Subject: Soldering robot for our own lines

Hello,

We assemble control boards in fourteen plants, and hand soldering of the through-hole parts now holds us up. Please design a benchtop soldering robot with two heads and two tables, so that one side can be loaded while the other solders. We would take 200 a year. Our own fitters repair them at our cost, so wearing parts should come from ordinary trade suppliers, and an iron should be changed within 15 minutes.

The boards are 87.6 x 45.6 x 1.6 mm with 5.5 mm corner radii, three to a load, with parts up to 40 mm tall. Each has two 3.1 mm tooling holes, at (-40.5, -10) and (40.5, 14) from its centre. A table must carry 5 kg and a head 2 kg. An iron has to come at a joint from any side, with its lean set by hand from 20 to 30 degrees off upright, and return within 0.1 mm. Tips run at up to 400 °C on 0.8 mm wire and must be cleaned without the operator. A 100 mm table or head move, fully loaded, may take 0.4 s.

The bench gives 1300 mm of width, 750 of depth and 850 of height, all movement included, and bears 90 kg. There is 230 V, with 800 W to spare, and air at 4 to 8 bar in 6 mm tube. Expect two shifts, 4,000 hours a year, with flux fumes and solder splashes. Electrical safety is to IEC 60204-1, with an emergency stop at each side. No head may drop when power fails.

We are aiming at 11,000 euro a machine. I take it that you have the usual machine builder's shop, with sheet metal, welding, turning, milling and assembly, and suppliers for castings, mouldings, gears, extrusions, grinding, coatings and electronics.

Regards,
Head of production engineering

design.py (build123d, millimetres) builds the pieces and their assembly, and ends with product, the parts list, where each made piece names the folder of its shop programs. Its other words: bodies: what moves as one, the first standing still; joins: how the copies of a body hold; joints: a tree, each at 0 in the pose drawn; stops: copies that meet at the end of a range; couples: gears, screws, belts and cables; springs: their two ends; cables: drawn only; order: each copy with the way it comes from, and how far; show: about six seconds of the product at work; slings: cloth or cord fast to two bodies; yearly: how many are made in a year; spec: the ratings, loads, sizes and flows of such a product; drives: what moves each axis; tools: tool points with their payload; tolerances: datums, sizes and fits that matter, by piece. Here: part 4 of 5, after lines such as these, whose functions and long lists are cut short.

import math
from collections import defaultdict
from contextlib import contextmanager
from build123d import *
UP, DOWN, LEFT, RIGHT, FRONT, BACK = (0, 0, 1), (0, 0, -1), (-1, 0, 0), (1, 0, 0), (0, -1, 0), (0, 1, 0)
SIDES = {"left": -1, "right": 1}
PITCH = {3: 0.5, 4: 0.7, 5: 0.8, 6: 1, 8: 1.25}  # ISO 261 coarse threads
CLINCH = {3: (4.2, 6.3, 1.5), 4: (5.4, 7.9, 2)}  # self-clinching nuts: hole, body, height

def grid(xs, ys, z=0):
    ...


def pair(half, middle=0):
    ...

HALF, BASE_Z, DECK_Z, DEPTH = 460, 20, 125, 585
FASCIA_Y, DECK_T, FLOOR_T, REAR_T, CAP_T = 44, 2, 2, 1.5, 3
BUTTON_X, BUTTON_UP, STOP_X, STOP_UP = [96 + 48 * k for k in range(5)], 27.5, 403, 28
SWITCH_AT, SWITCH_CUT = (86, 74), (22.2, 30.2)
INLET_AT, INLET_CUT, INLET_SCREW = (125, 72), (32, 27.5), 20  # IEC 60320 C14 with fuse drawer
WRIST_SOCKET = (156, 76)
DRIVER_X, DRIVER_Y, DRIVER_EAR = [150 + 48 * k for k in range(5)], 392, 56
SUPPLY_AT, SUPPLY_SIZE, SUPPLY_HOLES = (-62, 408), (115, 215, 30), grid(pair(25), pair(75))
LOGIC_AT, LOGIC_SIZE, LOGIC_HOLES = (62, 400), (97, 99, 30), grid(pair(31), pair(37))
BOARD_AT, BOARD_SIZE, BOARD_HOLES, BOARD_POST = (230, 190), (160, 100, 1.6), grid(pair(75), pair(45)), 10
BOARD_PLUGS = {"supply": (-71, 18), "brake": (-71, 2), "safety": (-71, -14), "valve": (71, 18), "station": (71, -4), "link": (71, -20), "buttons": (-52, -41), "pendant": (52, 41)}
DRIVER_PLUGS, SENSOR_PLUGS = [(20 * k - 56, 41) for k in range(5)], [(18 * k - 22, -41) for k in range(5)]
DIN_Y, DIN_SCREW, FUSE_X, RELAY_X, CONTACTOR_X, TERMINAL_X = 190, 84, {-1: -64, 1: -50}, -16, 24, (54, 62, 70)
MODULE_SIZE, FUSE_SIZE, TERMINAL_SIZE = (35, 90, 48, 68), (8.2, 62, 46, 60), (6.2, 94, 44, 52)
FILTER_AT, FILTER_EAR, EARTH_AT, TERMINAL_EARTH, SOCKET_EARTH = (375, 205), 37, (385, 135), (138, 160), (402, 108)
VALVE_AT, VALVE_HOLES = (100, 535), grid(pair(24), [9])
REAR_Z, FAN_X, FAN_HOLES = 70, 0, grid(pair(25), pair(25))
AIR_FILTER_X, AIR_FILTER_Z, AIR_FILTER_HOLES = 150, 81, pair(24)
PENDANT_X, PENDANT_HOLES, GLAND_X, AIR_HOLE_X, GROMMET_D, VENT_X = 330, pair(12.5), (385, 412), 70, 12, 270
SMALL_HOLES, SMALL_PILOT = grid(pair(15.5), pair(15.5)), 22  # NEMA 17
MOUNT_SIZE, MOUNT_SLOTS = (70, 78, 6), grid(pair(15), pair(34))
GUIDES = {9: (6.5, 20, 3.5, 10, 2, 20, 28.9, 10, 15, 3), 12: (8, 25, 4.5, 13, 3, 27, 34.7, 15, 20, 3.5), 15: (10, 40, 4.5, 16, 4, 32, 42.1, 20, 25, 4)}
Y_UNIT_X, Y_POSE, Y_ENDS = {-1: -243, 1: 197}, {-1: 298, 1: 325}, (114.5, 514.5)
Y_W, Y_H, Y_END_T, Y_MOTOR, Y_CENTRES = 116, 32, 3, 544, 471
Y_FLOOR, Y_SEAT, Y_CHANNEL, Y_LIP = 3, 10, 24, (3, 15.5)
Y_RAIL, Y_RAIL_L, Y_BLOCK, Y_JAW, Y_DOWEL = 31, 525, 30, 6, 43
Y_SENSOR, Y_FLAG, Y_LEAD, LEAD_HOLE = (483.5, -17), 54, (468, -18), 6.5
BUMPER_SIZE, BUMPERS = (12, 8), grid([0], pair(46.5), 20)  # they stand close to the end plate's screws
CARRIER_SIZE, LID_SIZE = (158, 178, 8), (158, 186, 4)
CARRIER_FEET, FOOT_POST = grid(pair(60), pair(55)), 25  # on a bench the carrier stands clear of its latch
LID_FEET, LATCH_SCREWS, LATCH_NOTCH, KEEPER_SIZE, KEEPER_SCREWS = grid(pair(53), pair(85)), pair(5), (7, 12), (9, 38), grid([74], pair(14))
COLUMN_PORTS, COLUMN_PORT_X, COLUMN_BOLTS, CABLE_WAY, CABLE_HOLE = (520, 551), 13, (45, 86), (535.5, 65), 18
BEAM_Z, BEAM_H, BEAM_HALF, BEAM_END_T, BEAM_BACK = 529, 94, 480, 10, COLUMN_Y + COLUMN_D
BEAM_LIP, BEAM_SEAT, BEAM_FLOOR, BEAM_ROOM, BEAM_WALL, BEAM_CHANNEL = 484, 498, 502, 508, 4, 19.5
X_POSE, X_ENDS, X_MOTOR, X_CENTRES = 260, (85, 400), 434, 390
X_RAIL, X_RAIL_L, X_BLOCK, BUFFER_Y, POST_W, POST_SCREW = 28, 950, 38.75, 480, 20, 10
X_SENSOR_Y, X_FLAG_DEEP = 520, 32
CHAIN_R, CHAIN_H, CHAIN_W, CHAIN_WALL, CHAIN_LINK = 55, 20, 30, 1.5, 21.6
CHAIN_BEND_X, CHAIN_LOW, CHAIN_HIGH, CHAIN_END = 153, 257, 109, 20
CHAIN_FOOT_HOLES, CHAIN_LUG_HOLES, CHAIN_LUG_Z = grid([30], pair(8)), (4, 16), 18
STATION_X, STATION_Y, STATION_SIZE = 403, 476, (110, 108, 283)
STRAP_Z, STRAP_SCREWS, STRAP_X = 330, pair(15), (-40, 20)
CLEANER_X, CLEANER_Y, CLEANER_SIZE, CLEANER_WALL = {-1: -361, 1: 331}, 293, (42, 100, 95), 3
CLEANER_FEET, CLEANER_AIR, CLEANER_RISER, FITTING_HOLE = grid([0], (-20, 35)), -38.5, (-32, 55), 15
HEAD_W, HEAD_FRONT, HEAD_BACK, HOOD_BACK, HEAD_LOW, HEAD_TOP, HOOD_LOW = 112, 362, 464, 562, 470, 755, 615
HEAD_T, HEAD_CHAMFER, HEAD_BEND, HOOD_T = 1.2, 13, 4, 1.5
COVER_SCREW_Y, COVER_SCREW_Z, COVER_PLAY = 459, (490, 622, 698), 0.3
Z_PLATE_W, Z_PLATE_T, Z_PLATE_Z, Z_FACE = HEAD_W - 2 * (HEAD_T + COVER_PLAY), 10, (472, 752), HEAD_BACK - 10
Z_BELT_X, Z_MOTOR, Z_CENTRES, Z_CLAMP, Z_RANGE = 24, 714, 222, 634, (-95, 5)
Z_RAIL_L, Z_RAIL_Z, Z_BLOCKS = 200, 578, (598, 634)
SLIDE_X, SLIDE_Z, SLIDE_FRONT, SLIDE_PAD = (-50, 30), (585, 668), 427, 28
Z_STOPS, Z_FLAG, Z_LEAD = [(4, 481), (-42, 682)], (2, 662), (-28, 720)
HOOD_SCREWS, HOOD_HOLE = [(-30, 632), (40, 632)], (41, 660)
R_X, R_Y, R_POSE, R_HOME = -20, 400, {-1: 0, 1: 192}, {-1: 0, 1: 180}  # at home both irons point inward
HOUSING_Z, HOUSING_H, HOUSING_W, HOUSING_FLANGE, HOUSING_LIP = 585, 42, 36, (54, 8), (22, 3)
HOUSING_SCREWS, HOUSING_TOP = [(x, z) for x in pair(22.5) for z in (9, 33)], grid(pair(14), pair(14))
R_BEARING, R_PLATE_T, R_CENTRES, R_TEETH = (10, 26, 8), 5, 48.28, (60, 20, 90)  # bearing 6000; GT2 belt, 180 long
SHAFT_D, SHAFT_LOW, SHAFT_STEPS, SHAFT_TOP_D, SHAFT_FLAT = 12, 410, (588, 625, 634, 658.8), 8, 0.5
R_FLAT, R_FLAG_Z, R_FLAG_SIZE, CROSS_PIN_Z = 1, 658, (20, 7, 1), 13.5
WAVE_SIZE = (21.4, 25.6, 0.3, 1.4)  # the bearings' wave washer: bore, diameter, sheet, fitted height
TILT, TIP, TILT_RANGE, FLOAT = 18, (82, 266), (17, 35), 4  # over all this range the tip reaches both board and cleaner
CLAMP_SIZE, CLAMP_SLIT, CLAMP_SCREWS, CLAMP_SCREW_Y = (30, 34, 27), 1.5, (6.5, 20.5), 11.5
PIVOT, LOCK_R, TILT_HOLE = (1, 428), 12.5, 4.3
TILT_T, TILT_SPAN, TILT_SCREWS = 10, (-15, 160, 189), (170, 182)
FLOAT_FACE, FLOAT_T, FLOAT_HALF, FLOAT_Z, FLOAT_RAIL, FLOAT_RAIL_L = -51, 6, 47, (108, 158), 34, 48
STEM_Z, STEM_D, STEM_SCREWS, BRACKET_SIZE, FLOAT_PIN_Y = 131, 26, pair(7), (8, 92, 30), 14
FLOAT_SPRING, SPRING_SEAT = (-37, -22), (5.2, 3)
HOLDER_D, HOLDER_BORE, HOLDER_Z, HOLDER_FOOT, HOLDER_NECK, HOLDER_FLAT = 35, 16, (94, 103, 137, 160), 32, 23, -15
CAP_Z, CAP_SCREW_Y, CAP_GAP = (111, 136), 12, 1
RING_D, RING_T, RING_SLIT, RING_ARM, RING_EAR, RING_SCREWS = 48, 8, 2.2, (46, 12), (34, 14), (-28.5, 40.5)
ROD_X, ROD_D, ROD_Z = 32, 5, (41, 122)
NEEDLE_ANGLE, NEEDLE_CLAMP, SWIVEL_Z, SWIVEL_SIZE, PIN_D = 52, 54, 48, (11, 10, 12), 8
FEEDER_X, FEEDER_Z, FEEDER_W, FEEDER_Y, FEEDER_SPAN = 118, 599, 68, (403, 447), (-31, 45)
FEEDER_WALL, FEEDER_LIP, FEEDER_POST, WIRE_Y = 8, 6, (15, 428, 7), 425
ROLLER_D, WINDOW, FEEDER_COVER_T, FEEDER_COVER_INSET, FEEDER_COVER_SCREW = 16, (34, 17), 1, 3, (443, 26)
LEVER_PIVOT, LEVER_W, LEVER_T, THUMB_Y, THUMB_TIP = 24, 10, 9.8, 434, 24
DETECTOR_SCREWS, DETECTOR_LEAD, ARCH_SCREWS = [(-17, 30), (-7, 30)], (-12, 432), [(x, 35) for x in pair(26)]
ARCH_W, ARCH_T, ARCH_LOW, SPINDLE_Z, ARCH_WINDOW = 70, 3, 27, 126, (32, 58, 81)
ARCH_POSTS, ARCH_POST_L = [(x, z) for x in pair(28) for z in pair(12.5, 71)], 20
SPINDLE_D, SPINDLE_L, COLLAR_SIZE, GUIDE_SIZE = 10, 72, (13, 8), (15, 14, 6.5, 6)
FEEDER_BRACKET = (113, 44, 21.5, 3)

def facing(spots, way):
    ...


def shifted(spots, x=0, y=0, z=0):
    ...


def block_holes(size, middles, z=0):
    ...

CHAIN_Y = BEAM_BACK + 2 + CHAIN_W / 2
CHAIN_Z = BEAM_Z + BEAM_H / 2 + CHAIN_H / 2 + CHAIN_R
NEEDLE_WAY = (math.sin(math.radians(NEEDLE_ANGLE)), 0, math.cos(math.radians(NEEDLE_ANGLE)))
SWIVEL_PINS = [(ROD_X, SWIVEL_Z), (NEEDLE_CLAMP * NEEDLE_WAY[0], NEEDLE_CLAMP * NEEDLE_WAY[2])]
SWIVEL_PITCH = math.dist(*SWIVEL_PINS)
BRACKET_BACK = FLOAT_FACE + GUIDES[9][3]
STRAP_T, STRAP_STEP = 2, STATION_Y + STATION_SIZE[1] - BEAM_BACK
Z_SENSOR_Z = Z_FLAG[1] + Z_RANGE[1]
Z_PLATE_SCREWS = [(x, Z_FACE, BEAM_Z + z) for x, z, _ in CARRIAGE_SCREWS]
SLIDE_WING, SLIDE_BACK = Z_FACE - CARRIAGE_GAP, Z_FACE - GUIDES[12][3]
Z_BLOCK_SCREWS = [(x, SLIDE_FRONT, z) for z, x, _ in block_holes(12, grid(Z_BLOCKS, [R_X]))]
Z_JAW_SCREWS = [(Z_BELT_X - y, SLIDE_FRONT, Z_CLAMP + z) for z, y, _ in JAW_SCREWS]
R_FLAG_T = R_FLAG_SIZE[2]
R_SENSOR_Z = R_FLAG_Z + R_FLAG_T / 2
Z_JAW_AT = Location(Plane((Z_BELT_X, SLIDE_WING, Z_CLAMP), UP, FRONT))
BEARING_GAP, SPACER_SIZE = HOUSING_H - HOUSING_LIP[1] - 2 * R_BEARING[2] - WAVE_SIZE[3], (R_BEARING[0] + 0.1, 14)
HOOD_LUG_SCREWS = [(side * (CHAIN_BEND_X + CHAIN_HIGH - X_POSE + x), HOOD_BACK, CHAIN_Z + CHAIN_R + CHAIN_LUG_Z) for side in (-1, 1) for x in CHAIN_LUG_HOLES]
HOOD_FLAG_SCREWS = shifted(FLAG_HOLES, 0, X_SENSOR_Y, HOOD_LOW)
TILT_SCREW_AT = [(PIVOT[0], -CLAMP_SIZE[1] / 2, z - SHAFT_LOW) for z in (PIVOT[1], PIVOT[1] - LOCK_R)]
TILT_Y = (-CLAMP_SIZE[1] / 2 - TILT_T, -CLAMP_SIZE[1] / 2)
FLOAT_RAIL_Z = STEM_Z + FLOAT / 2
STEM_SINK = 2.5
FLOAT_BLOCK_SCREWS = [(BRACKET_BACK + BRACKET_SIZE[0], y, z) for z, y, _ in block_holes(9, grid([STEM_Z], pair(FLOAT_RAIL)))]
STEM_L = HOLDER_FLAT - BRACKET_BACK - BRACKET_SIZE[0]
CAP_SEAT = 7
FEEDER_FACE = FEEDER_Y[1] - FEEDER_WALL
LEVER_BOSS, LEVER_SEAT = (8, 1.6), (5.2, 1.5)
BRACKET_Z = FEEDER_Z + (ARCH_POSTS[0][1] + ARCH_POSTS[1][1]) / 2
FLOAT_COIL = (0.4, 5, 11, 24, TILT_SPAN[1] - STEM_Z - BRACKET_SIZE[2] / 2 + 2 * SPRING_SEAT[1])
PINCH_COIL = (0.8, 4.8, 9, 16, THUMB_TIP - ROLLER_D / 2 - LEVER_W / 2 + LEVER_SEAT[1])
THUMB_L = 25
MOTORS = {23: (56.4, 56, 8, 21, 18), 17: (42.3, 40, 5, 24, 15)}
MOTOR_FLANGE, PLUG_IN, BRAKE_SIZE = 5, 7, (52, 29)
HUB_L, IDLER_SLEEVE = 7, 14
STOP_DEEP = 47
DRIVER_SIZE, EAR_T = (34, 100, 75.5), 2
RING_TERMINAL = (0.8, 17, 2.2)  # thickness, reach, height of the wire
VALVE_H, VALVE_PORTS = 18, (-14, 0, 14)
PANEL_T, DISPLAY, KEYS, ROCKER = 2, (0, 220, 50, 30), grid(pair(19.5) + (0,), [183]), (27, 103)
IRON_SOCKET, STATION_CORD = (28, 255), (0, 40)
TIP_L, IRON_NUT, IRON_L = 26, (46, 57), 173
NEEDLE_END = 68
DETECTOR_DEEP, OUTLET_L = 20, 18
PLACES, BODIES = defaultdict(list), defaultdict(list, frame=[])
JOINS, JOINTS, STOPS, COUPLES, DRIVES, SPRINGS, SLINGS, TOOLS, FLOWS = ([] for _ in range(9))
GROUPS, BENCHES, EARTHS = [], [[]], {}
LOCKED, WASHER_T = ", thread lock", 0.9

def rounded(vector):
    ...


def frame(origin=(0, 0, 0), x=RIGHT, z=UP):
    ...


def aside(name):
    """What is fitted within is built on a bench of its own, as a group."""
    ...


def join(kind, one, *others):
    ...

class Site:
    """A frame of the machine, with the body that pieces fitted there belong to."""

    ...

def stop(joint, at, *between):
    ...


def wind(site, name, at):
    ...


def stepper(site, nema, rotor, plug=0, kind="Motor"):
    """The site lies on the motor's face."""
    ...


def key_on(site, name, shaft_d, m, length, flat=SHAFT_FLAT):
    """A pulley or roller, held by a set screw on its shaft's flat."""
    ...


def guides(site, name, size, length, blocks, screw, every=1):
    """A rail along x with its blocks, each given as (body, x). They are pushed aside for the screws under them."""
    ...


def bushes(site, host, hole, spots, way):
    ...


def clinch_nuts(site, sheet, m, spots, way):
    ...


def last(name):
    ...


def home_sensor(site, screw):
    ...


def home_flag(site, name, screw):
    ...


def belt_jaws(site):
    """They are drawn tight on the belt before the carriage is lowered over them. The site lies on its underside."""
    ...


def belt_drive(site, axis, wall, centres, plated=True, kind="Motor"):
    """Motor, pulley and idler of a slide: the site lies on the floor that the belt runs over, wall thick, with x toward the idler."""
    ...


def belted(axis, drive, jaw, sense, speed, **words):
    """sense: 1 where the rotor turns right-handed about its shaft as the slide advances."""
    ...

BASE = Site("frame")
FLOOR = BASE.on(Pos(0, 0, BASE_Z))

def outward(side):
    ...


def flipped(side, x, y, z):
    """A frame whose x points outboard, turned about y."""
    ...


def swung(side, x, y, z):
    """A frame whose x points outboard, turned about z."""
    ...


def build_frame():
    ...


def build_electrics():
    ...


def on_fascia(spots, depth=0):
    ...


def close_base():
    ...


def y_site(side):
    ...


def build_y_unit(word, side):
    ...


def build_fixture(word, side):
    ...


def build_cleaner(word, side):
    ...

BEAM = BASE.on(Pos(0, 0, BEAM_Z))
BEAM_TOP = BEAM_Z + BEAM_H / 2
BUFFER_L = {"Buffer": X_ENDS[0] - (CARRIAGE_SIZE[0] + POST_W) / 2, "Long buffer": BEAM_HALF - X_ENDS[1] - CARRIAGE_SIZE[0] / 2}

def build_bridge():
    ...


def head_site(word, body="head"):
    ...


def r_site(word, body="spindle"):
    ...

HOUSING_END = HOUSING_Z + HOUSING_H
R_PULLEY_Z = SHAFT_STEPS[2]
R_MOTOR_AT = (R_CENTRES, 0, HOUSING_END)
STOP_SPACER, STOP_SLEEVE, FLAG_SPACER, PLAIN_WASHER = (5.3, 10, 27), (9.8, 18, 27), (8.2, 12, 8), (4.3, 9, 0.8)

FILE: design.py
def build_spindle(word):
    axis, rotor = f"R {word}", f"R {word} rotor"
    fixed, turning = head_site(word, "slide").on(Pos(R_X, R_Y, 0)), r_site(word)
    bore, d, width = R_BEARING
    stack_top = HOUSING_END - WAVE_SIZE[3]
    with aside(f"{axis} motor") as driven:
        motor = stepper(fixed.on(Pos(*R_MOTOR_AT)), 17, rotor, -90)
        small = key_on(fixed.on(Pos(R_CENTRES, 0, R_PULLEY_Z), rotor), "Pulley GT2 20", MOTORS[17][2], 3, 5)
    with aside(f"{axis} shaft") as cartridge:  # the bearings are pressed on by their inner rings, and then slide into the housing
        shaft = turning.fit("R shaft", None, 0, Pos(0, 0, SHAFT_LOW))
        for z in (SHAFT_STEPS[0], stack_top - width):
            if z > SHAFT_STEPS[0]:
                turning.fit("Inner spacer", UP, 80, Pos(0, 0, z - BEARING_GAP))
            rings = fixed.put(fixed.place("Spindle bearing outer", Pos(0, 0, z)) + turning.place("Spindle bearing inner", Pos(0, 0, z)), (UP, 80))
            join("press", rings[1], *shaft)
        turning.fit("Shim 10x14x1", UP, 40, Pos(0, 0, stack_top))
        turning.fit("Thin nut M10" + LOCKED, UP, 40, Pos(0, 0, stack_top + 1))
    with aside(f"{axis} spindle") as spindle:
        fixed.fit("Spindle housing", None, 0, Pos(0, 0, HOUSING_Z))
        fixed.put(cartridge, (UP, HOUSING_END - SHAFT_LOW + 10))
        fixed.fit("Wave washer", UP, 40, Pos(0, 0, stack_top))
        fixed.fit("R motor plate", UP, 40, Pos(0, 0, HOUSING_END))
        fixed.screws("Cap screw M3x10", shifted(HOUSING_TOP, z=HOUSING_END + R_PLATE_T), UP)
        fixed.put(driven, (DOWN, 80))
        fixed.screws("Cap screw M3x8", shifted(SMALL_HOLES, R_CENTRES, 0, HOUSING_END + R_PLATE_T), UP)
        large = key_on(turning.on(Pos(0, 0, R_PULLEY_Z)), "Pulley GT2 60", SHAFT_TOP_D, 4, 6, R_FLAT)
        belt = wind(fixed, "R belt", Pos(0, 0, R_PULLEY_Z + HUB_L + 1.5))
        turning.fit("Flag spacer", UP, 20, Pos(0, 0, R_FLAG_Z - FLAG_SPACER[2]))
        turning.fit("R home flag", UP, 20, Pos(0, 0, R_FLAG_Z))
        turning.fit("Washer M4", UP, 20, Pos(0, 0, R_FLAG_Z + R_FLAG_T))
        turning.screws("Button screw M4x8" + LOCKED, [(0, 0, R_FLAG_Z + R_FLAG_T + PLAIN_WASHER[2])], UP)
    home = R_HOME[SIDES[word]] - R_POSE[SIDES[word]]
    fixed.joint(axis, "hinge", turning.body, (0, 0, HOUSING_Z), range=list(pair(180, home)))
    COUPLES.append({"follows": rotor, "drive": axis, "between": [small, large], "belt": belt})
    DRIVES.append({"joint": axis, "by": motor, "rated": 0.6, "peak": 1.2, "speed": 300})
    return spindle


def build_head(word, side):
    axis, head, slide = f"Z {word}", head_site(word), head_site(word, "slide")
    run = head.on(frame((Z_BELT_X, Z_FACE, Z_MOTOR), DOWN, FRONT))
    with aside(f"{axis} plate") as plate:
        bushes(head, *head.fit("Z plate", None, 0), CABLE_HOLE, [(Z_LEAD[0], Z_FACE, Z_LEAD[1])], FRONT)
        guides(head.on(frame((R_X, Z_FACE, Z_RAIL_Z), UP, FRONT)), "Z rail 12", 12, Z_RAIL_L, [(slide.body, z - Z_RAIL_Z) for z in Z_BLOCKS], "Cap screw M3x10")
        home_sensor(head.on(frame((Z_FLAG[0], Z_FACE, Z_SENSOR_Z), UP, FRONT)), "Button screw M3x6")
        drive = belt_drive(run, axis, Z_PLATE_T, Z_CENTRES, plated=False, kind="Brake motor")
        jaw = belt_jaws(slide.on(Z_JAW_AT))
        posts = facing([(x, Z_FACE, z) for x, z in Z_STOPS], FRONT)
        spacers = head.fit("Stop spacer", FRONT, 40, *posts)
        sleeves = head.fit("Stop sleeve", FRONT, 40, *posts)
        for sleeve, spacer in zip(sleeves, spacers):
            join("press", sleeve, spacer)
        head.screws("Button screw M5x35" + LOCKED, [(x, Z_FACE - STOP_SLEEVE[2], z) for x, z in Z_STOPS], FRONT)
    head.put(plate, (FRONT, 100))
    head.screws("Cap screw M5x16", shifted(Z_PLATE_SCREWS, y=5.5), FRONT)
    with aside(f"{axis} slide") as loaded:
        saddle = slide.fit("Z slide", None, 0)
        home_flag(slide.on(frame((Z_FLAG[0], SLIDE_WING, Z_FLAG[1]), DOWN, FRONT)), "Home flag", "Button screw M3x6")
        home_sensor(slide.on(frame((R_X, SLIDE_FRONT, R_SENSOR_Z), LEFT, FRONT)), "Button screw M3x6")
    slide.put(loaded, (FRONT, 60))
    slide.screws("Cap screw M3x8", shifted(Z_BLOCK_SCREWS, y=SLIDE_BACK - SLIDE_FRONT - 5), FRONT)
    slide.screws("Cap screw M3x10", shifted(Z_JAW_SCREWS, y=3.5), FRONT)
    slide.put(build_spindle(word), (FRONT, 80))
    slide.screws("Cap screw M4x16", [(R_X + x, SLIDE_FRONT - HOUSING_FLANGE[1], HOUSING_Z + z) for x, z in HOUSING_SCREWS], FRONT)
    head.joint(axis, "slide", slide.body, (R_X, Z_FACE - 4, sum(Z_BLOCKS) / 2), range=list(Z_RANGE))
    for at, sleeve in zip(Z_RANGE, sleeves):
        stop(axis, at, *saddle, sleeve)
    belted(axis, drive, jaw, -1, 400, brake=True)
    with aside(f"{word} hood") as hood:
        sheet, = head.fit("Hood back", None, 0)
        clinch_nuts(head, sheet, 3, shifted(HOOD_LUG_SCREWS, y=-HOOD_T), FRONT)
        clinch_nuts(head, sheet, 3, shifted(HOOD_FLAG_SCREWS, z=HOOD_T), UP)
        join("snap", sheet, *head.fit(f"Grommet {CABLE_HOLE}", BACK, 15, *facing([(x, HOOD_BACK, HOOD_HOLE[1]) for x in pair(HOOD_HOLE[0])], BACK)))
        home_flag(head.on(Pos(0, X_SENSOR_Y, HOOD_LOW)), "X home flag", "Button screw M3x5")
    head.put(hood, (BACK, 120))
    head.screws("Button screw M4x10", [(x, HEAD_BACK + HOOD_T, z) for x, z in HOOD_SCREWS], BACK, (BACK, 90))


def build_chain(word, side):
    head, bend = head_site(word), Pos(side * CHAIN_BEND_X, CHAIN_Y, CHAIN_Z)
    foot = BASE.on(bend * swung(side, CHAIN_LOW, 0, -CHAIN_R))
    fixed = foot.fit("Chain foot", UP, 30)
    foot.screws("Button screw M3x6", shifted(CHAIN_FOOT_HOLES, z=CHAIN_WALL - CHAIN_H / 2), UP)
    lug, back = Site(head.body, bend * swung(side, CHAIN_HIGH, 0, CHAIN_R)), (0, side, 0)
    moving = lug.fit(f"Chain lug {word}", back, 30)
    lug.screws("Button screw M3x8", [(x, -side * CHAIN_W / 2, CHAIN_LUG_Z) for x in CHAIN_LUG_HOLES], back)
    chain = BASE.put(BASE.place("Cable chain", bend * swung(side, 0, 0, 0)), (outward(-side), 16), (BACK, 60))
    join("snap", *chain, *fixed, *moving)
    SLINGS.append([*chain, "frame", head.body])  # it rolls over link by link as the head travels


def cover_head(word, side):
    head = head_site(word)
    with aside(f"{word} head cover") as cover:
        shell = head.fit("Head cover", None, 0)
        join("weld", *shell, *head.fit("Head cover top", UP, 20, Pos(0, 0, HEAD_TOP - HOOD_T)), *head.fit("Head cover bottom", DOWN, 20, Pos(0, 0, HEAD_LOW)))
    head.put(cover, (FRONT, 210))
    head.screws("Button screw M3x6", [(-side * HEAD_W / 2, COVER_SCREW_Y, z) for z in COVER_SCREW_Z], outward(-side))
    head.screws("Button screw M3x6", [(side * HEAD_W / 2, COVER_SCREW_Y, COVER_SCREW_Z[0])], outward(side))
    head.fit("Feeder bracket", outward(side), 30, flipped(side, HEAD_W / 2, ARCH_BACK + ARCH_POST_L, BRACKET_Z))
    head.screws("Button screw M3x10", [(side * (HEAD_W / 2 + FEEDER_BRACKET[3]), COVER_SCREW_Y, z) for z in COVER_SCREW_Z[1:]], outward(side))

ARCH_BACK = FEEDER_Y[1] + ARCH_T
LEVER_SWING = round(math.degrees(math.asin((FEEDER_POST[0] - ROLLER_D / 2 - LEVER_W / 2) / (LEVER_PIVOT + 2))), 2)


def feeder_site(word):
    return head_site(word).on(Pos(SIDES[word] * FEEDER_X, 0, FEEDER_Z))


def build_feeder(word, side):
    site, axis, arm, pinch = feeder_site(word), f"feed {word}", f"{word} pinch lever", f"{word} pinch roller"
    roller_x, (low, high) = side * ROLLER_D / 2, FEEDER_SPAN
    drive = site.on(frame((-roller_x, FEEDER_Y[1], 0), UP, FRONT))
    lever = site.on(frame((roller_x, FEEDER_FACE - 0.1, 0), RIGHT, FRONT), arm)
    with aside(f"{axis} motor") as driven:
        motor = stepper(drive, 17, axis)
        roller = key_on(drive.on(Pos(0, 0, FEEDER_WALL + 1), axis), "Feed roller", MOTORS[17][2], 3, 4)
    with aside(arm) as pinching:
        bar = lever.fit("Pinch lever", None, 0)
        seat = Pos(0, 0, LEVER_T + LEVER_BOSS[1])
        rings = lever.put(lever.place("Pinch bearing inner", seat) + lever.on(body=pinch).place("Pinch bearing outer", seat), (UP, 20))
        lever.screws("Cap screw M5x16" + LOCKED, [(0, 0, LEVER_T + LEVER_BOSS[1] + 5)], UP)
    with aside(f"{word} feeder") as feeder:
        body = site.fit(f"Feeder body {word}", None, 0)
        join("press", *body, *site.fit("Wire guide", UP, 20, Pos(0, WIRE_Y, high)))
        site.fit("Wire outlet", DOWN, 30, *facing([(0, WIRE_Y, low)], DOWN))
        site.put(driven, (BACK, 40))
        drive.screws("Cap screw M3x8", shifted(SMALL_HOLES, z=FEEDER_WALL - 3.5), UP)
        site.put(pinching, (FRONT, 50))
        site.fit("Lever pivot screw" + LOCKED, FRONT, 50, *facing([(roller_x, FEEDER_FACE - 10, LEVER_PIVOT)], FRONT))
        start = (side * (THUMB_TIP - PINCH_COIL[4]), THUMB_Y, 0)
        spring = site.fit("Pinch spring", outward(side), 40, *facing([start], outward(side)))
        site.fit("Thumb screw M6x25", outward(side), 20, *facing([(side * (THUMB_TIP + THUMB_L), THUMB_Y, 0)], outward(side)))
        site.fit("Jam detector", FRONT, 50, flipped(side, 0, WIRE_Y, DETECTOR_SCREWS[0][1]))
        site.screws("Cap screw M3x25", [(side * x, FEEDER_FACE - DETECTOR_DEEP, z) for x, z in DETECTOR_SCREWS], FRONT)
        site.fit("Feeder cover", FRONT, 60)
        for end in (-1, 1):
            site.screws("Button screw M3x6", [(end * (FEEDER_W / 2 + FEEDER_COVER_T), *FEEDER_COVER_SCREW)], outward(end))
        site.fit("Spool arch", UP, 40, Pos(0, FEEDER_Y[1], 0))
        site.screws("Button screw M4x10", [(x, ARCH_BACK, z) for x, z in ARCH_SCREWS], BACK)
        spool = site.on(frame((0, FEEDER_Y[1], SPINDLE_Z), RIGHT, FRONT))
        spool.fit("Spool spindle", UP, 20)
        spool.screws("Cap screw M5x10" + LOCKED, [(0, 0, -ARCH_T)], DOWN)
        spool.fit("Spool collar", UP, 20, Pos(0, 0, SPINDLE_L))
        spool.screws("Cap screw M5x16", [(0, 0, SPINDLE_L + COLLAR_SIZE[1])], UP)
        site.fit("Arch standoff", BACK, 20, *facing([(x, ARCH_BACK, z) for x, z in ARCH_POSTS], BACK))
        site.screws("Button screw M3x8", [(x, FEEDER_Y[1], z) for x, z in ARCH_POSTS], FRONT)
    site.put(feeder, (FRONT, 60))
    site.screws("Button screw M3x8", [(x, ARCH_BACK + ARCH_POST_L + FEEDER_BRACKET[3], z) for x, z in ARCH_POSTS], BACK)
    site.joint(f"pinch {word}", "hinge", arm, (roller_x, THUMB_Y, LEVER_PIVOT), (0, -side, 0), range=[0, LEVER_SWING])
    lever.joint(pinch, "hinge", pinch, (0, 0, LEVER_T + LEVER_BOSS[1] + 2.5))
    stop(f"pinch {word}", 0, rings[1], roller)
    stop(f"pinch {word}", LEVER_SWING, *bar, *body)
    SPRINGS.append({"copy": spring[0], "from": [arm, site.point(*start)], "to": [site.body, site.point(side * THUMB_TIP, THUMB_Y, 0)]})
    COUPLES.append({"follows": pinch, "drive": axis, "between": [rings[1], roller], "friction": True})
    DRIVES.append({"joint": axis, "by": motor, "rated": 0.2, "peak": 0.4, "speed": 360})


def iron_site(word, body="iron"):
    return r_site(word, body).on(Pos(TIP[0], 0, TIP[1]) * Rot(0, -TILT, 0))


def build_iron_mount(word):
    spindle, cradle, iron = r_site(word), iron_site(word, "cradle"), iron_site(word)
    ring_z, cap_z, middle = HOLDER_Z[1], sum(CAP_Z) / 2, sum(TILT_Y) / 2
    with aside(f"{word} swivel") as swivel:
        (x1, z1), (x2, z2) = SWIVEL_PINS
        back = iron.on(frame(((x1 + x2) / 2, -ROD_D / 2, (z1 + z2) / 2), (x2 - x1, 0, z2 - z1), BACK))
        bar = back.fit("Swivel bar", None, 0)
        pins = iron.fit("Draw pin", BACK, 20, *[frame((x, -0.025, z), way, BACK) for (x, z), way in zip(SWIVEL_PINS, (UP, NEEDLE_WAY))])
        iron.fit("Feed needle", [-v for v in NEEDLE_WAY], 40, frame(x=BACK, z=NEEDLE_WAY))
        rod = iron.fit("Needle rod", UP, 30, Pos(ROD_X, 0, ROD_Z[0]))
        back.screws("Cap screw M3x8", grid(pair(SWIVEL_PITCH / 2), [0], -SWIVEL_SIZE[1]), DOWN)
    with aside(f"{word} holder") as held:
        holder = iron.fit("Iron holder", None, 0)
        ring = iron.fit("Needle ring", DOWN, 30, Pos(0, 0, ring_z))
        iron.fit("Holder stem", LEFT, 20, frame((HOLDER_FLAT - STEM_L, 0, STEM_Z), UP, RIGHT))
        bracket = iron.fit("Float bracket", LEFT, 20)
        iron.screws("Cap screw M4x30", [(BRACKET_BACK + STEM_SINK, 0, STEM_Z + z) for z in STEM_SCREWS], LEFT)
    with aside(f"{word} iron mount") as mount:
        cradle.fit("Float plate", None, 0)
        pin = cradle.fit("Dowel 4x20", RIGHT, 30, *facing([(FLOAT_FACE - FLOAT_T, FLOAT_PIN_Y, FLOAT_RAIL_Z)], RIGHT))
        join("press", last("Float plate"), *pin)
        for y in pair(FLOAT_RAIL):
            guides(cradle.on(frame((FLOAT_FACE, y, FLOAT_RAIL_Z), UP, RIGHT)), "Float rail 9", 9, FLOAT_RAIL_L, [(iron.body, STEM_Z - FLOAT_RAIL_Z)], "Cap screw M3x8")
        iron.put(held, (RIGHT, 30))
        iron.screws("Cap screw M3x6", shifted(FLOAT_BLOCK_SCREWS, x=-4.5), RIGHT)
        foot = STEM_Z + BRACKET_SIZE[2] / 2 - SPRING_SEAT[1]
        spring = cradle.fit("Float spring", UP, 60, Pos(*FLOAT_SPRING, foot))
        plate = cradle.fit("Tilt plate", UP, 40)
        cradle.screws("Cap screw M4x12", [(FLOAT_FACE - FLOAT_T, middle, z) for z in TILT_SCREWS], LEFT)
        heater = iron.put(iron.place("Soldering iron") + iron.place("Iron tip"), (DOWN, 100))
        cap = iron.fit("Holder cap", RIGHT, 30, Pos(0, 0, cap_z))
        iron.screws("Cap screw M3x12", [(CAP_SEAT, y, cap_z) for y in pair(CAP_SCREW_Y)], RIGHT)
        iron.put(swivel, (DOWN, 50))
        iron.screws("Cap screw M3x12", [(x, -w / 2, ring_z - RING_T / 2) for x, w in zip(RING_SCREWS, (RING_EAR[1], RING_ARM[1]))], FRONT)
    clamp = spindle.fit("Shaft clamp", DOWN, 40, Pos(0, 0, SHAFT_LOW))
    join("press", *clamp, *spindle.fit("Dowel 4x30", RIGHT, 40, *facing([(-CLAMP_SIZE[0] / 2, 0, SHAFT_LOW + CROSS_PIN_Z)], RIGHT)))
    spindle.screws("Cap screw M4x25", [(CLAMP_SIZE[0] / 2 - 4.5, CLAMP_SCREW_Y - 1, SHAFT_LOW + z) for z in CLAMP_SCREWS], RIGHT)
    spindle.put(mount, (FRONT, 30), (DOWN, 40))
    spindle.fit("Spring washer", FRONT, 15, *facing(shifted(TILT_SCREW_AT, y=-TILT_T, z=SHAFT_LOW), FRONT))
    locks = spindle.screws("Cap screw M4x16", shifted(TILT_SCREW_AT, y=-TILT_T - WASHER_T, z=SHAFT_LOW), FRONT)
    join("clamp", *clamp, last("R shaft"))
    join("clamp", *ring, *holder, *rod)
    join("clamp", *cap, heater[0])
    join("clamp", pins[0], *rod)
    tilts = [angle - TILT for angle in TILT_RANGE]
    spindle.joint(f"tilt {word}", "hinge", cradle.body, (PIVOT[0], middle, PIVOT[1]), FRONT, range=tilts, holds_by=[locks[1], *plate])
    cradle.joint(f"float {word}", "slide", iron.body, (FLOAT_FACE + 3, 0, STEM_Z), range=[0, FLOAT])
    for at in tilts:
        stop(f"tilt {word}", at, *plate, locks[1])
    for at in (0, FLOAT):
        stop(f"float {word}", at, *bracket, *pin)
    SPRINGS.append({"copy": spring[0], "from": [iron.body, iron.point(*FLOAT_SPRING, foot)], "to": [cradle.body, iron.point(*FLOAT_SPRING, foot + FLOAT_COIL[4])]})
    TOOLS.append({"on": heater[1], "at": iron.point(0, 0, 0), "payload_kg": 2})  # the head's rated load, taken at the tip


def station_site(side):
    return BASE.on(Pos(side * STATION_X, STATION_Y, DECK_Z))


def build_station(side):
    site = station_site(side)
    keys = site.place("Station key", *facing([(x, 0, z) for x, z, _ in KEYS], FRONT))
    rocker = site.place("Station rocker", Pos(ROCKER[0], 0, ROCKER[1]))
    site.put(site.place("Soldering station") + site.place("Station panel") + site.place("Station display") + keys + rocker, (BACK, 140))
    strap = BASE.on(flipped(side, HALF, BEAM_BACK, STRAP_Z))
    strap.fit("Station strap", BACK, 40)
    strap.screws("Button screw M4x8", [(STRAP_X[0], STRAP_STEP + STRAP_T, z) for z in STRAP_SCREWS], BACK)
    strap.screws("Button screw M3x6", [(STRAP_X[1], STRAP_T, z) for z in STRAP_SCREWS], BACK)


build_frame()
build_electrics()
close_base()
for word, side in SIDES.items():
    build_y_unit(word, side)
    build_fixture(word, side)
    build_cleaner(word, side)
build_bridge()
for word, side in SIDES.items():
    build_head(word, side)
    build_chain(word, side)
    cover_head(word, side)
    build_feeder(word, side)
    build_iron_mount(word)
    build_station(side)


# ================================ Cables and tubes ================================
# Rails
#   230 V AC, 3.5 A, 0.75 mm2: C14 inlet with a 5 A slow fuse, two-pole switch, filter; from there to the logic supply and the contactor.
#   230 V AC behind the contactor (25 A, for the supply's inrush): three bridged terminals with live, neutral and earth,
#     one each for the three-core leads of the motor supply (350 W) and the two soldering stations (150 W each).
#   Earth goes from the inlet to its own stud in the floor. Wires of their own bond to the floor both decks, the rear panel, the rail
#     that carries the inlet, the wrist strap socket and the terminals' earth level, which earths the stations' cases and the tips.
#   36 V, 9.7 A: motor supply, through two 5 A fuses, to two strings of five stepper drivers, on 1 mm2.
#   24 V, 3.2 A: logic supply to both motion boards, the safety relay, the contactor's coil, the brakes and the fan.
#     Each board makes its own 5 V and 3.3 V.
# Each side
#   Y, X, Z motors (2.8 A) and R, feed motors (1.5 A): one driver each, on a four-core lead of 0.5 mm2; step, direction and enable come from the board.
#   Z brake (24 V, 0.38 A, 1 N m, that is 105 N at the slide): board output, on a two-core lead. It holds whenever it has no current.
#   Y, X, Z, R home sensors and the jam detector: board inputs, three-core leads. The motors run open loop; Z is homed first, then R, X and Y.
#   Five push buttons: board inputs. Air valve coil: board output. Pendant socket: RS-422 from the board.
#   Iron (heater and thermocouple): its station, through the cable chain. The station's ready contact: board input, without which no cycle runs.
# The boards are linked by two lines: each closes its own while its head is clear of the middle, and enters it only while the other's is closed.
# Both emergency stops open the safety relay's two channels. Its three contacts drop the contactor, which cuts the drives and the irons,
#   cut the brakes' feed, and tell the boards, which disable the drivers. It pulls in again only on the second pole of a reset button,
#   and only if the contactor's mirror contact has closed.
# Plugs on the boards: JST VH for the supply; XH for valve (2 pins), sensors (3), drivers (4) and buttons (6); PH for station (2), link (3)
#   and pendant (6); latched XA for brake (2) and safety relay (3). Like plugs have one pin-out.
CABLES = []
MOTOR_LEAD, SENSOR_LEAD, WIRE, SUPPLY_LEAD, AIR_TUBE = 4.5, 2.5, 3, 5, 6
DARK, PALE, BLUE, GREEN, RED = "black rubber", "#8d9093 plastic", "#2a6fd0 plastic", "#7fb52a plastic", "#b8322c plastic"


def bent(site, d, corners, radius=None):
    """Points along straight runs between the corners, with bends of three diameters."""
    points = [Vector(*site.point(*c)) for c in corners]
    ways = [(b - a).normalized() for a, b in zip(points, points[1:])]
    through = [(points[0], ways[0])]
    for corner, a, b in zip(points[1:], ways, ways[1:]):
        back = (radius or 3.1 * d) * math.tan(math.radians(a.get_angle(b)) / 2)
        through += [(corner - a * back, a), (corner + b * back, b)]
    through.append((points[-1], ways[-1]))
    return [(site.body, p, way) for k, (p, way) in enumerate(through) if k == 0 or (p - through[k - 1][0]).dot(way) > 0.5]


def free(site, points):
    """Points of a hanging loop."""
    return [(site.body, Vector(*site.point(*p)), None) for p in points]


def held(site, point, way):
    return [(site.body, Vector(*site.point(*point)), Vector(*site.way(way)))]


def cable(d, finish, *legs):
    points = [point for leg in legs for point in leg]
    through = [[body, rounded(p), rounded(way or (points[k + 1][1] - points[k - 1][1]).normalized())] for k, (body, p, way) in enumerate(points)]
    CABLES.append({"d": d, "finish": finish, "through": through})


def lay(d, finish, *corners):
    cable(d, finish, bent(BASE, d, corners))


def beside(corners, shift):
    """The corners of a lead that keeps its place in a bundle."""
    points = [Vector(*c) for c in corners]
    ways = [(b - a).normalized() for a, b in zip(points, points[1:])]
    lane = [points[0] + Vector(*shift)]
    for corner, a, b in zip(points[1:], ways, [*ways[1:], ways[-1]]):
        lane.append(lane[-1] + a * ((corner - lane[-1]).dot(a + b) / a.dot(a + b)))
    return [tuple(p) for p in lane]


BOARD_TOP = BASE_Z + BOARD_POST + BOARD_SIZE[2]
PLUG_Z = BASE_Z + DRIVER_SIZE[2] + 4.5
RUN_Z = 98  # leads cross the DIN rail at this height
SUPPLY_ROW, LOGIC_ROW, ROW_Z = SUPPLY_AT[1] - SUPPLY_SIZE[1] / 2 + 7, LOGIC_AT[1] - LOGIC_SIZE[1] / 2 + 7, BASE_Z + 16
LANES = {"X": (-2.3, -2.3), "Z": (2.3, -2.3), "R": (-2.3, 2.3), "feed": (2.3, 2.3), "X home": (-5.9, -1.3), "Z home": (5.9, -1.3), "R home": (5.9, 1.3), "jam": (-5.9, 1.3), "brake": (0, 5.9)}
BUNDLE_R = 18


def at_board(side, plug, z):
    x, y = side * BOARD_AT[0] + plug[0], BOARD_AT[1] + plug[1]
    return (x, y, BOARD_TOP), (x, y, z)


def on_rail(size, x, end):
    """From a terminal at the front or rear end of a unit on the DIN rail."""
    y = DIN_Y + end * (size[1] / 2 - 7)
    return (x, y, BASE_Z + size[2]), (x, y, RUN_Z)


def at_relay(x, end):
    return on_rail(MODULE_SIZE, RELAY_X + x, end)


def at_contactor(x, end):
    return on_rail(MODULE_SIZE, CONTACTOR_X + x, end)


def at_terminal(k, end):
    return on_rail(TERMINAL_SIZE, TERMINAL_X[k], end)


def at_row(x, y, z):
    return (x, y, ROW_Z), (x, y, z)


def at_earth(name, lead):
    return [EARTHS[name].point(-RING_TERMINAL[1] - out, 0, RING_TERMINAL[2]) for out in (0, lead)]


def wire_mains():
    (iy, iz), (sy, sz), (fx, fy), tabs = INLET_AT, SWITCH_AT, FILTER_AT, HALF - 28
    lay(4, DARK, (tabs, iy + 2, iz - 7), (tabs - 16, iy + 2, iz - 7), (tabs - 16, sy + 5, sz - 6), (tabs, sy + 5, sz - 6))
    lay(WIRE, GREEN, (tabs, iy + 6, iz), (tabs - 24, iy + 6, iz), (EARTH_AT[0] - 35, EARTH_AT[1], 50), *at_earth("floor mains", 18)[::-1])
    lay(WIRE, GREEN, (HALF - 12, *WRIST_SOCKET), (SOCKET_EARTH[0], *WRIST_SOCKET), *at_earth("floor socket", 16)[::-1])
    for name, lead in (("rail", 8), ("panel", 12), ("left", 20), ("right", 20)):
        lay(WIRE, GREEN, *at_earth(name, lead), *at_earth(f"floor {name}", lead)[::-1])
    lay(4, DARK, (tabs, sy - 5, sz + 6), (fx + 14, sy - 5, sz + 6), (fx + 14, fy - 75, BASE_Z + 20), (fx + 14, fy - 37, BASE_Z + 20))
    out = (fx - 14, fy + 37, BASE_Z + 20), (fx - 14, fy + 58, BASE_Z + 20)
    lay(4, DARK, *out, (130, fy + 58, 60), (70, fy + 58, RUN_Z), *at_contactor(10, 1)[::-1])
    lay(4, DARK, *at_contactor(10, -1), *at_terminal(1, -1)[::-1])
    lay(WIRE, GREEN, *at_earth("floor terminals", 18), (TERMINAL_EARTH[0], TERMINAL_EARTH[1] - RING_TERMINAL[1] - 18, RUN_Z), *at_terminal(2, -1)[::-1])
    lay(WIRE, DARK, *at_relay(12, 1), *at_contactor(-6, 1)[::-1])
    lay(4, DARK, (fx + 14, fy + 37, BASE_Z + 20), (fx + 14, fy + 105, BASE_Z + 20), (LOGIC_AT[0] + 28, fy + 105, 66), *at_row(LOGIC_AT[0] + 28, LOGIC_ROW, 66)[::-1])
    lay(SUPPLY_LEAD, DARK, *at_terminal(1, 1), (20, 255, RUN_Z), (-22, 270, 72), *at_row(-22, SUPPLY_ROW, 72)[::-1])
    lay(WIRE, DARK, *at_row(LOGIC_AT[0] - 28, LOGIC_ROW, 70), (LOGIC_AT[0] - 28, 275, 70), (RELAY_X, 262, RUN_Z), *at_relay(0, 1)[::-1])
    lay(SENSOR_LEAD, PALE, *at_board(-1, BOARD_PLUGS["link"], 60), *[(side * BOARD_AT[0] + BOARD_PLUGS["link"][0], 112, 60) for side in (-1, 1)], *at_board(1, BOARD_PLUGS["link"], 60)[::-1])
    fan = (FAN_X + 30, DEPTH - REAR_T - 5, REAR_Z)
    lay(SENSOR_LEAD, DARK, *at_row(LOGIC_AT[0] - 18, LOGIC_ROW, REAR_Z), (fan[0] + 14, *fan[1:]), fan)


RESET = 3  # the second button from the outside


def wire_base(side):
    plugs = [side * x + 7 for x in DRIVER_X]
    start, fused = SUPPLY_AT[0] + side * 12 - 20, on_rail(FUSE_SIZE, FUSE_X[side], -1)
    lay(SUPPLY_LEAD, RED, *at_row(start, SUPPLY_ROW, 70), (start, 268, 70), (FUSE_X[side], 245, RUN_Z), *on_rail(FUSE_SIZE, FUSE_X[side], 1)[::-1])
    lay(SUPPLY_LEAD, RED, *fused, (side * 105, fused[1][1], RUN_Z), (side * 105, 265, 72), (side * 105, DRIVER_Y - 60, 72), (side * 110, DRIVER_Y + 14, PLUG_Z), (plugs[0] - side * 5, DRIVER_Y + 14, PLUG_Z))
    for near, far in zip(plugs, plugs[1:]):
        lay(SUPPLY_LEAD, RED, (near + side * 5, DRIVER_Y + 14, PLUG_Z), (far - side * 5, DRIVER_Y + 14, PLUG_Z))
    for x, plug in zip(plugs, DRIVER_PLUGS[::side]):
        lay(WIRE, PALE, *at_board(side, plug, 62), (x, DRIVER_Y - 70, 62), (x, DRIVER_Y - 70, PLUG_Z), (x, DRIVER_Y - 38, PLUG_Z))
    lay(WIRE, DARK, *at_row(LOGIC_AT[0] + side * 6, LOGIC_ROW, 58), (LOGIC_AT[0] + side * 6, 256, 58), (side * 120, 256, 58), *at_board(side, BOARD_PLUGS["supply"], 58)[::-1])
    lay(WIRE, PALE, *at_relay(side * 13, -1), (side * 90, at_relay(0, -1)[0][1], RUN_Z), *at_board(side, BOARD_PLUGS["safety"], 70)[::-1])
    coil = (VALVE_AT[0] + side * 46, VALVE_AT[1] - 11, BASE_Z + 12)
    lay(SENSOR_LEAD, DARK, *at_board(side, BOARD_PLUGS["valve"], 54), (side * 125, 322, 54), (side * 125, 478, 58), (coil[0], 478, 58), (coil[0], 500, coil[2]), coil)
    lay(4, PALE, *at_board(side, BOARD_PLUGS["pendant"], 50), (side * 395, 290, 50), (side * 395, 480, 50), (side * PENDANT_X, 540, REAR_Z), (side * PENDANT_X, DEPTH - 8, REAR_Z))
    for k, x in enumerate(BUTTON_X):
        tab, behind = (tuple(on_fascia([(side * x, BUTTON_UP)], depth)[0].position) for depth in (32, 75))
        lay(SENSOR_LEAD, PALE, tab, behind, *at_board(side, (BOARD_PLUGS["buttons"][0] + 2.5 * (k - 2), BOARD_PLUGS["buttons"][1]), behind[2])[::-1])
    tab, behind = (tuple(on_fascia([(side * BUTTON_X[RESET] + 4, BUTTON_UP)], depth)[0].position) for depth in (32, 65))
    lay(SENSOR_LEAD, PALE, tab, behind, (side * 200, 115, RUN_Z), (RELAY_X + side * 8, 115, RUN_Z), *at_relay(side * 8, -1)[::-1])
    tab, behind = (tuple(on_fascia([(side * STOP_X, STOP_UP)], depth)[0].position) for depth in (STOP_DEEP, STOP_DEEP + 23))
    lay(WIRE, DARK, tab, behind, (side * 340, 105, RUN_Z), (RELAY_X + side * 3, 105, RUN_Z), *at_relay(side * 3, -1)[::-1])
    x, rear = Y_UNIT_X[side], DRIVER_Y + 38
    plug = (x, Y_MOTOR - MOTORS[23][0] / 2 - 5, DECK_Z - MOUNT_SIZE[2] - MOTORS[23][1] + PLUG_IN)
    lay(MOTOR_LEAD, DARK, (plugs[0], rear, PLUG_Z), (plugs[0], rear + 25, PLUG_Z), (plugs[0], rear + 30, plug[2]), (x, rear + 45, plug[2]), plug)
    hole = y_site(side).point(*Y_LEAD, Y_FLOOR + 3)
    lay(2, PALE, y_site(side).point(Y_SENSOR[0] - 3, Y_LEAD[1], Y_FLOOR + 3), hole, (*hole[:2], 80), *at_board(side, SENSOR_PLUGS[0], 80)[::-1])
    cord = (side * STATION_X, STATION_Y + STATION_SIZE[1] + 12, DECK_Z + STATION_CORD[1])
    mains, signal = (side * x for x in GLAND_X)
    tail = at_terminal(1 + side, 1)
    lay(6, DARK, *tail, (tail[1][0] + side * 30, 252, RUN_Z), (side * 100 + 30 * (side > 0), 268, 80), (side * 120 + 20 * (side > 0), 312, 80), (mains, 312, 80), (mains, 500, REAR_Z),
        (mains, cord[1] + 32, REAR_Z), (cord[0], cord[1] + 32, cord[2]), cord)
    socket = (side * (STATION_X + IRON_SOCKET[0]), cord[1], DECK_Z + IRON_SOCKET[1])
    lay(4, PALE, *at_board(side, BOARD_PLUGS["station"], 84), (side * 405, 250, 84), (side * 405, 520, 84), (signal, 550, REAR_Z), (signal, cord[1] + 26, REAR_Z), (socket[0], cord[1] + 26, socket[2]), socket)


def through_chain(word, y, out):
    """From the bend of the chain to its moving end: y across the chain, out from the middle of the bend."""
    side, r = SIDES[word], CHAIN_R + out
    at = Pos(side * CHAIN_BEND_X, y, CHAIN_Z)
    fixed, moving = BASE.on(at), Site(f"{word} head", at)
    return held(fixed, (0, 0, -r), outward(-side)) + held(fixed, (-side * r, 0, 0), UP) + held(moving, (0, 0, r), outward(side))


def wire_bridge(word, side):
    head, slide = head_site(word), head_site(word, "slide")
    (y, z), low, back, riser = CABLE_WAY, CHAIN_Z - CHAIN_R, CHAIN_Y - 2.5, HALF + 10
    trunk = [(side * 415, y, z), (side * 478, y, z), (side * 478, y, 300), (side * riser, y, 440), (side * riser, y, BEAM_Z), (side * riser, back, BEAM_Z), (side * riser, back, low), (side * 400, back, low)]
    sources = {axis: [(side * x + 7, DRIVER_Y + 38, PLUG_Z), (side * x + 7, DRIVER_Y + 62, PLUG_Z), (side * x + 7, DRIVER_Y + 72, z), (side * 385, DRIVER_Y + 72, z)] for axis, x in zip(("X", "Z", "R", "feed"), DRIVER_X[1:])}
    thin = dict(zip(("X home", "Z home", "R home", "jam", "brake"), [*SENSOR_PLUGS[1:], BOARD_PLUGS["brake"]]))
    for name, plug in thin.items():
        sources[name] = [*at_board(side, plug, z + 12), (side * 335, 250, z + 12), (side * 400, 320, z)]
    for name, (across, up) in LANES.items():
        d, finish = (SENSOR_LEAD, PALE) if name in thin else (MOTOR_LEAD, DARK)
        lane = beside(trunk, (0, across, up))
        start = [*sources[name], (side * 400, *lane[0][1:]), *lane[1:4]]
        if name == "X":
            plug = (side * (X_MOTOR - MOTORS[23][0] / 2 - 2.5), BEAM_ROOM + MOUNT_SIZE[2] + MOTORS[23][1] - PLUG_IN + 4, BEAM_Z)
            lay(d, finish, *start, *lane[4:6], (plug[0], lane[5][1], BEAM_Z), plug)
            continue
        if name == "X home":
            hole = (side * (HALF + COLUMN_PORT_X), COLUMN_PORTS[0])
            lay(d, finish, *start, (*lane[3][:2], 510), (*hole, 545), (*hole, BEAM_TOP + 10), (side * 435, X_SENSOR_Y, BEAM_TOP + 10), (side * (X_ENDS[1] + 10), X_SENSOR_Y, BEAM_TOP + 3))
            continue
        a, out = lane[-1][1] - back, low - lane[-1][2]
        top, mouth = CHAIN_Z + CHAIN_R + out, side * 20
        way = [bent(BASE, d, [*start, *lane[4:]], max(BUNDLE_R - 3, 3.1 * d)), through_chain(word, back + a, out)]
        hole_x, hole_z = side * (HOOD_HOLE[0] + 0.7 * out), HOOD_HOLE[1] - 0.7 * a
        hood = [(mouth, back + a, top), (hole_x, back + a, top), (hole_x, back + a, hole_z), (hole_x, 548, hole_z)]
        lead_x, lead_z = Z_LEAD[0] + a * 0.7, Z_LEAD[1] + 2 * out
        forward = [(lead_x, 520, hole_z), (lead_x, 500, lead_z), (lead_x, 440, lead_z)]
        if name == "Z":
            plug = (Z_BELT_X, HEAD_BACK + MOTORS[23][1] - PLUG_IN, Z_MOTOR - MOTORS[23][0] / 2 - 5)
            cable(d, finish, *way, bent(head, d, [*hood, (*plug[:2], hole_z), plug]))
        elif name == "brake":
            coil = (Z_BELT_X, HEAD_BACK + MOTORS[23][1] + BRAKE_SIZE[1] / 2, Z_MOTOR - BRAKE_SIZE[0] / 2)
            cable(d, finish, *way, bent(head, d, [*hood, (*coil[:2], hole_z), coil]))
        elif name == "Z home":
            cable(d, finish, *way, bent(head, d, [*hood, *forward, (Z_FLAG[0] - 14, 440, 700), (Z_FLAG[0], 450, 684), (Z_FLAG[0], 451, Z_SENSOR_Z + 10)]))
        elif name == "R":
            x, front = R_X + R_CENTRES, R_Y - MOTORS[17][0] / 2 - 2.6
            cable(d, finish, *way, bent(head, d, [*hood, *forward]), free(head, [(-34, 400, 730), (-28, 378, 690)]), free(slide, [(0, 376, 682), (22, 376, 705)]),
                  bent(slide, d, [(x + 8, front, 680), (x, front, 640), (x, front, HOUSING_END - MOTORS[17][1] + PLUG_IN + 4)]))
        elif name == "R home":
            cable(d, finish, *way, bent(head, d, [*hood, *forward]), free(head, [(-18, 410, 735), (10, 400, 725)]), free(slide, [(12, 408, 705), (-12, 420, 692)]),
                  held(slide, (R_X, SLIDE_FRONT - 3, R_SENSOR_Z + 6.7), DOWN))
        elif name == "feed":
            x, plug = side * (FEEDER_X - ROLLER_D / 2), FEEDER_Y[1] + MOTORS[17][1] - PLUG_IN
            cable(d, finish, *way, bent(head, d, [hood[0], (x, back + a, top), (x, plug + 20, top), (x, plug, 660), (x, plug, FEEDER_Z + MOTORS[17][0] / 2 + 5)]))
        else:
            x, front, top_z = side * (FEEDER_X + DETECTOR_LEAD[0]), DETECTOR_LEAD[1], FEEDER_Z + DETECTOR_SCREWS[0][1] + 8
            cable(d, finish, *way, bent(head, d, [hood[0], (side * 75, back + a, top), (side * 75, front, top + 8), (x, front, top_z + 30), (x, front, top_z)]))


def wire_iron(word, side):
    """The iron's lead, the solder wire's tube and the cleaner's air."""
    head, iron, feeder, turning = head_site(word), iron_site(word), feeder_site(word), r_site(word)
    socket = (side * (STATION_X - IRON_SOCKET[0]), STATION_Y + STATION_SIZE[1] + 12, DECK_Z + IRON_SOCKET[1])
    y, low, top, flank = CHAIN_Y + 9, CHAIN_Z - CHAIN_R, CHAIN_Z + CHAIN_R, side * (HEAD_W / 2 + 12)
    rise = bent(BASE, 5, [socket, (socket[0], 615, socket[2]), (socket[0], 615, 520), (side * 485, 615, 550), (side * 485, y, low), (side * 400, y, low)])
    hang = {-1: [(-76, 440, 585), (-81, 438, 555), (-108, 430, 524), (-126, 420, 472), (-112, 408, 434)], 1: [(76, 440, 580), (85, 430, 509), (94, 423, 470), (114, 414, 440), (92, 403, 418)]}[side]
    swing = {-1: [(-30, -8, 452), (5, -12, 460)], 1: [(-25, 10, 440), (8, 14, 460)]}[side]
    cable(5, DARK, rise, through_chain(word, y, 0), bent(head, 5, [(side * 20, y, top), (flank, y, top), (flank, 490, top + 40), (flank, 440, top + 40), (flank, 440, 640)]),
          free(head, hang), free(turning, swing), held(iron, (0, 0, IRON_L + 8), DOWN), held(iron, (0, 0, IRON_L), DOWN))
    outlet = held(feeder, (0, WIRE_Y, FEEDER_SPAN[0] - OUTLET_L), DOWN)
    loop = {-1: [(-123, 415, 463), (-104, 390, 397), (-71, 360, 363), (-33, 340, 352)], 1: [(112, 415, 458), (93, 390, 390), (53, 360, 358), (2, 338, 349)]}[side]
    far = [(40, 65 * side, 364), (88, 55 * side, 387), (130, 34 * side, 400), (150, 10 * side, 391), (140, 0, 357)]
    cable(4, "#e9ebe8 plastic", outlet, free(head, loop), free(turning, far), held(iron, [NEEDLE_END * v for v in NEEDLE_WAY], [-v for v in NEEDLE_WAY]))
    # The solder wire starts at the spindle, where the customer's spool goes.
    cable(0.8, "tin", bent(feeder, 0.8, [(-side * SPINDLE_D / 2, WIRE_Y - 20, SPINDLE_Z), (0, WIRE_Y, FEEDER_SPAN[1] + GUIDE_SIZE[1] + 8), (0, WIRE_Y, FEEDER_SPAN[0] - OUTLET_L)], 20))
    port, x, y = (VALVE_AT[0] + side * VALVE_PORTS[2], VALVE_AT[1] - 4), CLEANER_X[side], CLEANER_Y + CLEANER_AIR
    lay(AIR_TUBE, BLUE, (*port, VALVE_TOP), (*port, 80), (port[0], y, 80), (x, y, 80), (x, y, DECK_Z - 2))


VALVE_TOP = BASE_Z + VALVE_H + 14
wire_mains()
lay(AIR_TUBE, BLUE, (AIR_FILTER_X - 32, DEPTH + 26, REAR_Z), (AIR_HOLE_X, DEPTH + 26, REAR_Z), (AIR_HOLE_X, VALVE_AT[1] + 25, REAR_Z),
    (AIR_HOLE_X - 10, VALVE_AT[1] - 4, REAR_Z + 25), (VALVE_AT[0], VALVE_AT[1] - 4, REAR_Z + 25), (VALVE_AT[0], VALVE_AT[1] - 4, VALVE_TOP))
for word, side in SIDES.items():
    wire_base(side)
    wire_bridge(word, side)
    wire_iron(word, side)


# ================================ Materials, finishes and what is bought ================================
PIECES = {}
EXTRUDED, PLATE, SHEET_AL, STEEL = "aluminium 6063-T6", "aluminium 6061-T6", "aluminium 5052-H32", "steel DC01"
SATIN, BLACK, WHITE, GREY = "#b4b6b8 anodised", "#1e1e20 anodised", "#ecebe6 paint", "#55585b paint"


def made(material, finish, *names):
    for name in names:
        PIECES[name] = {"folder": name.lower().replace(" ", "_"), "material": material, "finish": finish}


def bought(name, sold_as, material=None, finish=None, grams=None, **words):
    given = {"material": material, "finish": finish, "grams": grams}
    PIECES[name] = {"bought": sold_as, **{word: value for word, value in given.items() if value}, **words}


def threads(spots, way, d, length, male=False, pitch=None):
    """They start at the spots and run that way."""
    return [{"male": male, "d": d, "pitch": pitch or PITCH[d], "from": list(p), "to": rounded(Vector(p) + Vector(way) * length)} for p in spots]


def stud(d, length, z=0, pitch=None):
    return threads([(0, 0, z)], DOWN, d, length, True, pitch)


made(EXTRUDED, SATIN, "Side rail left", "Side rail right", "Column left", "Column right", "Beam", "Beam cover", "Y bed", "Y cover")
made(EXTRUDED, "aluminium", "Front cross member", "Cross member", "Seam strip")
made(EXTRUDED, WHITE, "Fascia")
made(EXTRUDED, GREY, "Front rail")
made(SHEET_AL, "#2c2e30 paint", "Fascia cap")
made("galvanised steel DX51D", "zinc steel", "Floor")
made(STEEL, "#c9cccd paint", "Deck left", "Deck right", "Rear panel")
made(STEEL, WHITE, "Head cover", "Head cover top", "Head cover bottom", "Hood back", "Feeder bracket", "Chain tray")
made("stainless steel 304", "stainless steel", "Y end plate", "Home flag", "X home flag", "R home flag", "Pendant hook", "Station strap")
made("alloy steel 42CrMo4", "nickel", "R shaft")
made("stainless steel 303", "stainless steel", "Needle rod", "Swivel bar", "Draw pin", "Feed roller", "Spool spindle", "Spool collar", "Inner spacer")
made(SHEET_AL, SATIN, "Feeder cover")
made(PLATE, SATIN, "Motor plate", "Toothed belt clamp", "Plain belt clamp", "Beam end plate", "Centre post", "X carriage", "Table post", "Z plate", "Z slide", "Spindle housing",
     "R motor plate", "Shaft clamp", "Tilt plate", "Float plate", "Float bracket", "Holder stem", "Iron holder", "Holder cap", "Needle ring",
     "Feeder body left", "Feeder body right", "Pinch lever", "Spool arch")
made(PLATE, BLACK, "Saddle", "Table", "Corner seat", "Corner guide", "Cleaner base", "Dross cup", "Cleaner lid", "Board carrier", "Fixture lid left", "Fixture lid right")
made(EXTRUDED, BLACK, "Cleaner box")
made("acetal (POM)", "white plastic", "Wire guide")
made("spring steel", "spring steel", "Float spring", "Pinch spring")
made("FR4", "green", "Motion board")
for word in SIDES:
    PIECES[f"Fixture lid {word}"]["threads"] = threads(LID_FEET, UP, 4, LID_SIZE[2])

STANDARDS = {"Cap screw": "ISO4762", "Button screw": "ISO7380", "Set screw": "ISO4026", "Nut": "ISO4032", "Dowel": "ISO2338", "Washer": "ISO7089"}
for name in PLACES:
    kind, _, size = name.removesuffix(LOCKED).rpartition(" ")
    if kind in STANDARDS:
        bought(name, f"{STANDARDS[kind]} {size}", finish="stainless steel")
for m in CLINCH:
    bought(f"Clinch nut M{m}", f"CLINCH M{m}")
bought("Earth stud", "STUD M4x10")
bought("Cable gland", "GLAND M12")
bought("Gland nut", "ISO4035 M12x1.5")
bought("Spring washer", "spring lock washer DIN 127 for M4", "stainless steel")
bought("Wave washer", "wave spring washer for bearing 6000, 25.6 x 21.4 x 0.3, 40 N", "spring steel", flexible=True)
bought("Flag spacer", "steel spacer sleeve 12 x 8.2 x 8", "steel", "zinc steel")
bought("Thin nut M10" + LOCKED, "ISO4035 M10x0.75")
bought("Shim 10x14x1", "shim ring DIN 988 10 x 14 x 1", "steel")
bought("Bumper", f"FOOT {BUMPER_SIZE[0]}x{BUMPER_SIZE[1]}", finish="black rubber")
bought("Foot", "rubber foot with stud 30 x 20, M8 x 20, 39 kg", "rubber", "black rubber", 29, threads=stud(8, 20))

for name, length in BUFFER_L.items():
    bought(name, f"rubber buffer 15 x {length:g} with stud M4 x 8", "rubber", "black rubber", 6, threads=stud(4, 8))
bought("Stop spacer", "steel spacer sleeve 10 x 5.3 x 27", "steel", "zinc steel")
bought("Stop sleeve", "polyurethane buffer sleeve 18 x 9.8 x 27", "TPU", "#d8a23a plastic")
bought("Board standoff", "brass board post M3 x 10, with 6 mm stud", "brass", threads=stud(3, 6) + threads([(0, 0, BOARD_POST)], DOWN, 3, 7))
bought("Arch standoff", "nickel plated hexagon post M3 x 20, tapped at both ends", "brass", "nickel", threads=threads([(0, 0, 0)], UP, 3, 7) + threads([(0, 0, ARCH_POST_L)], DOWN, 3, 7))
bought("Foot post", f"blackened steel hexagon post M3 x {FOOT_POST}, with 6 mm stud", "steel", "blackened steel", threads=stud(3, 6) + threads([(0, 0, FOOT_POST)], DOWN, 3, 7))
bought("Lever pivot screw" + LOCKED, "pivot screw M4 with a shoulder 5 x 10", "steel", threads=stud(4, 8, -10))
bought("Thumb screw M6x25", "knurled thumb screw M6 x 25, head 14 x 9", "stainless steel", threads=stud(6, THUMB_L))
bought("Thumb screw M3x8", "knurled thumb screw M3 x 8, head 8 x 6", "stainless steel", threads=stud(3, 8))
for name in ("Spindle bearing inner", "Spindle bearing outer"):
    bought(name, "BEARING 6000")
for name in ("Pinch bearing inner", "Pinch bearing outer"):
    bought(name, "BEARING 625")

for size, rating, per_metre, grams, rails in ((9, 1.86, 380, 16, {"Float": FLOAT_RAIL_L}), (12, 2.84, 650, 34, {"Y": Y_RAIL_L, "Z": Z_RAIL_L}), (15, 4.61, 1060, 59, {"X": X_RAIL_L})):
    sold_as = f"profile rail and carriage miniature {size}, standard, {rating} kN"
    bought(f"Guide block {size}", sold_as, "steel", "stainless steel", grams, threads=threads(block_holes(size, [(0, 0, 0)], GUIDES[size][3]), DOWN, 3, GUIDES[size][9]))
    for axis, length in rails.items():
        bought(f"{axis} rail {size}", sold_as, "steel", "stainless steel", round(per_metre * length / 1000))
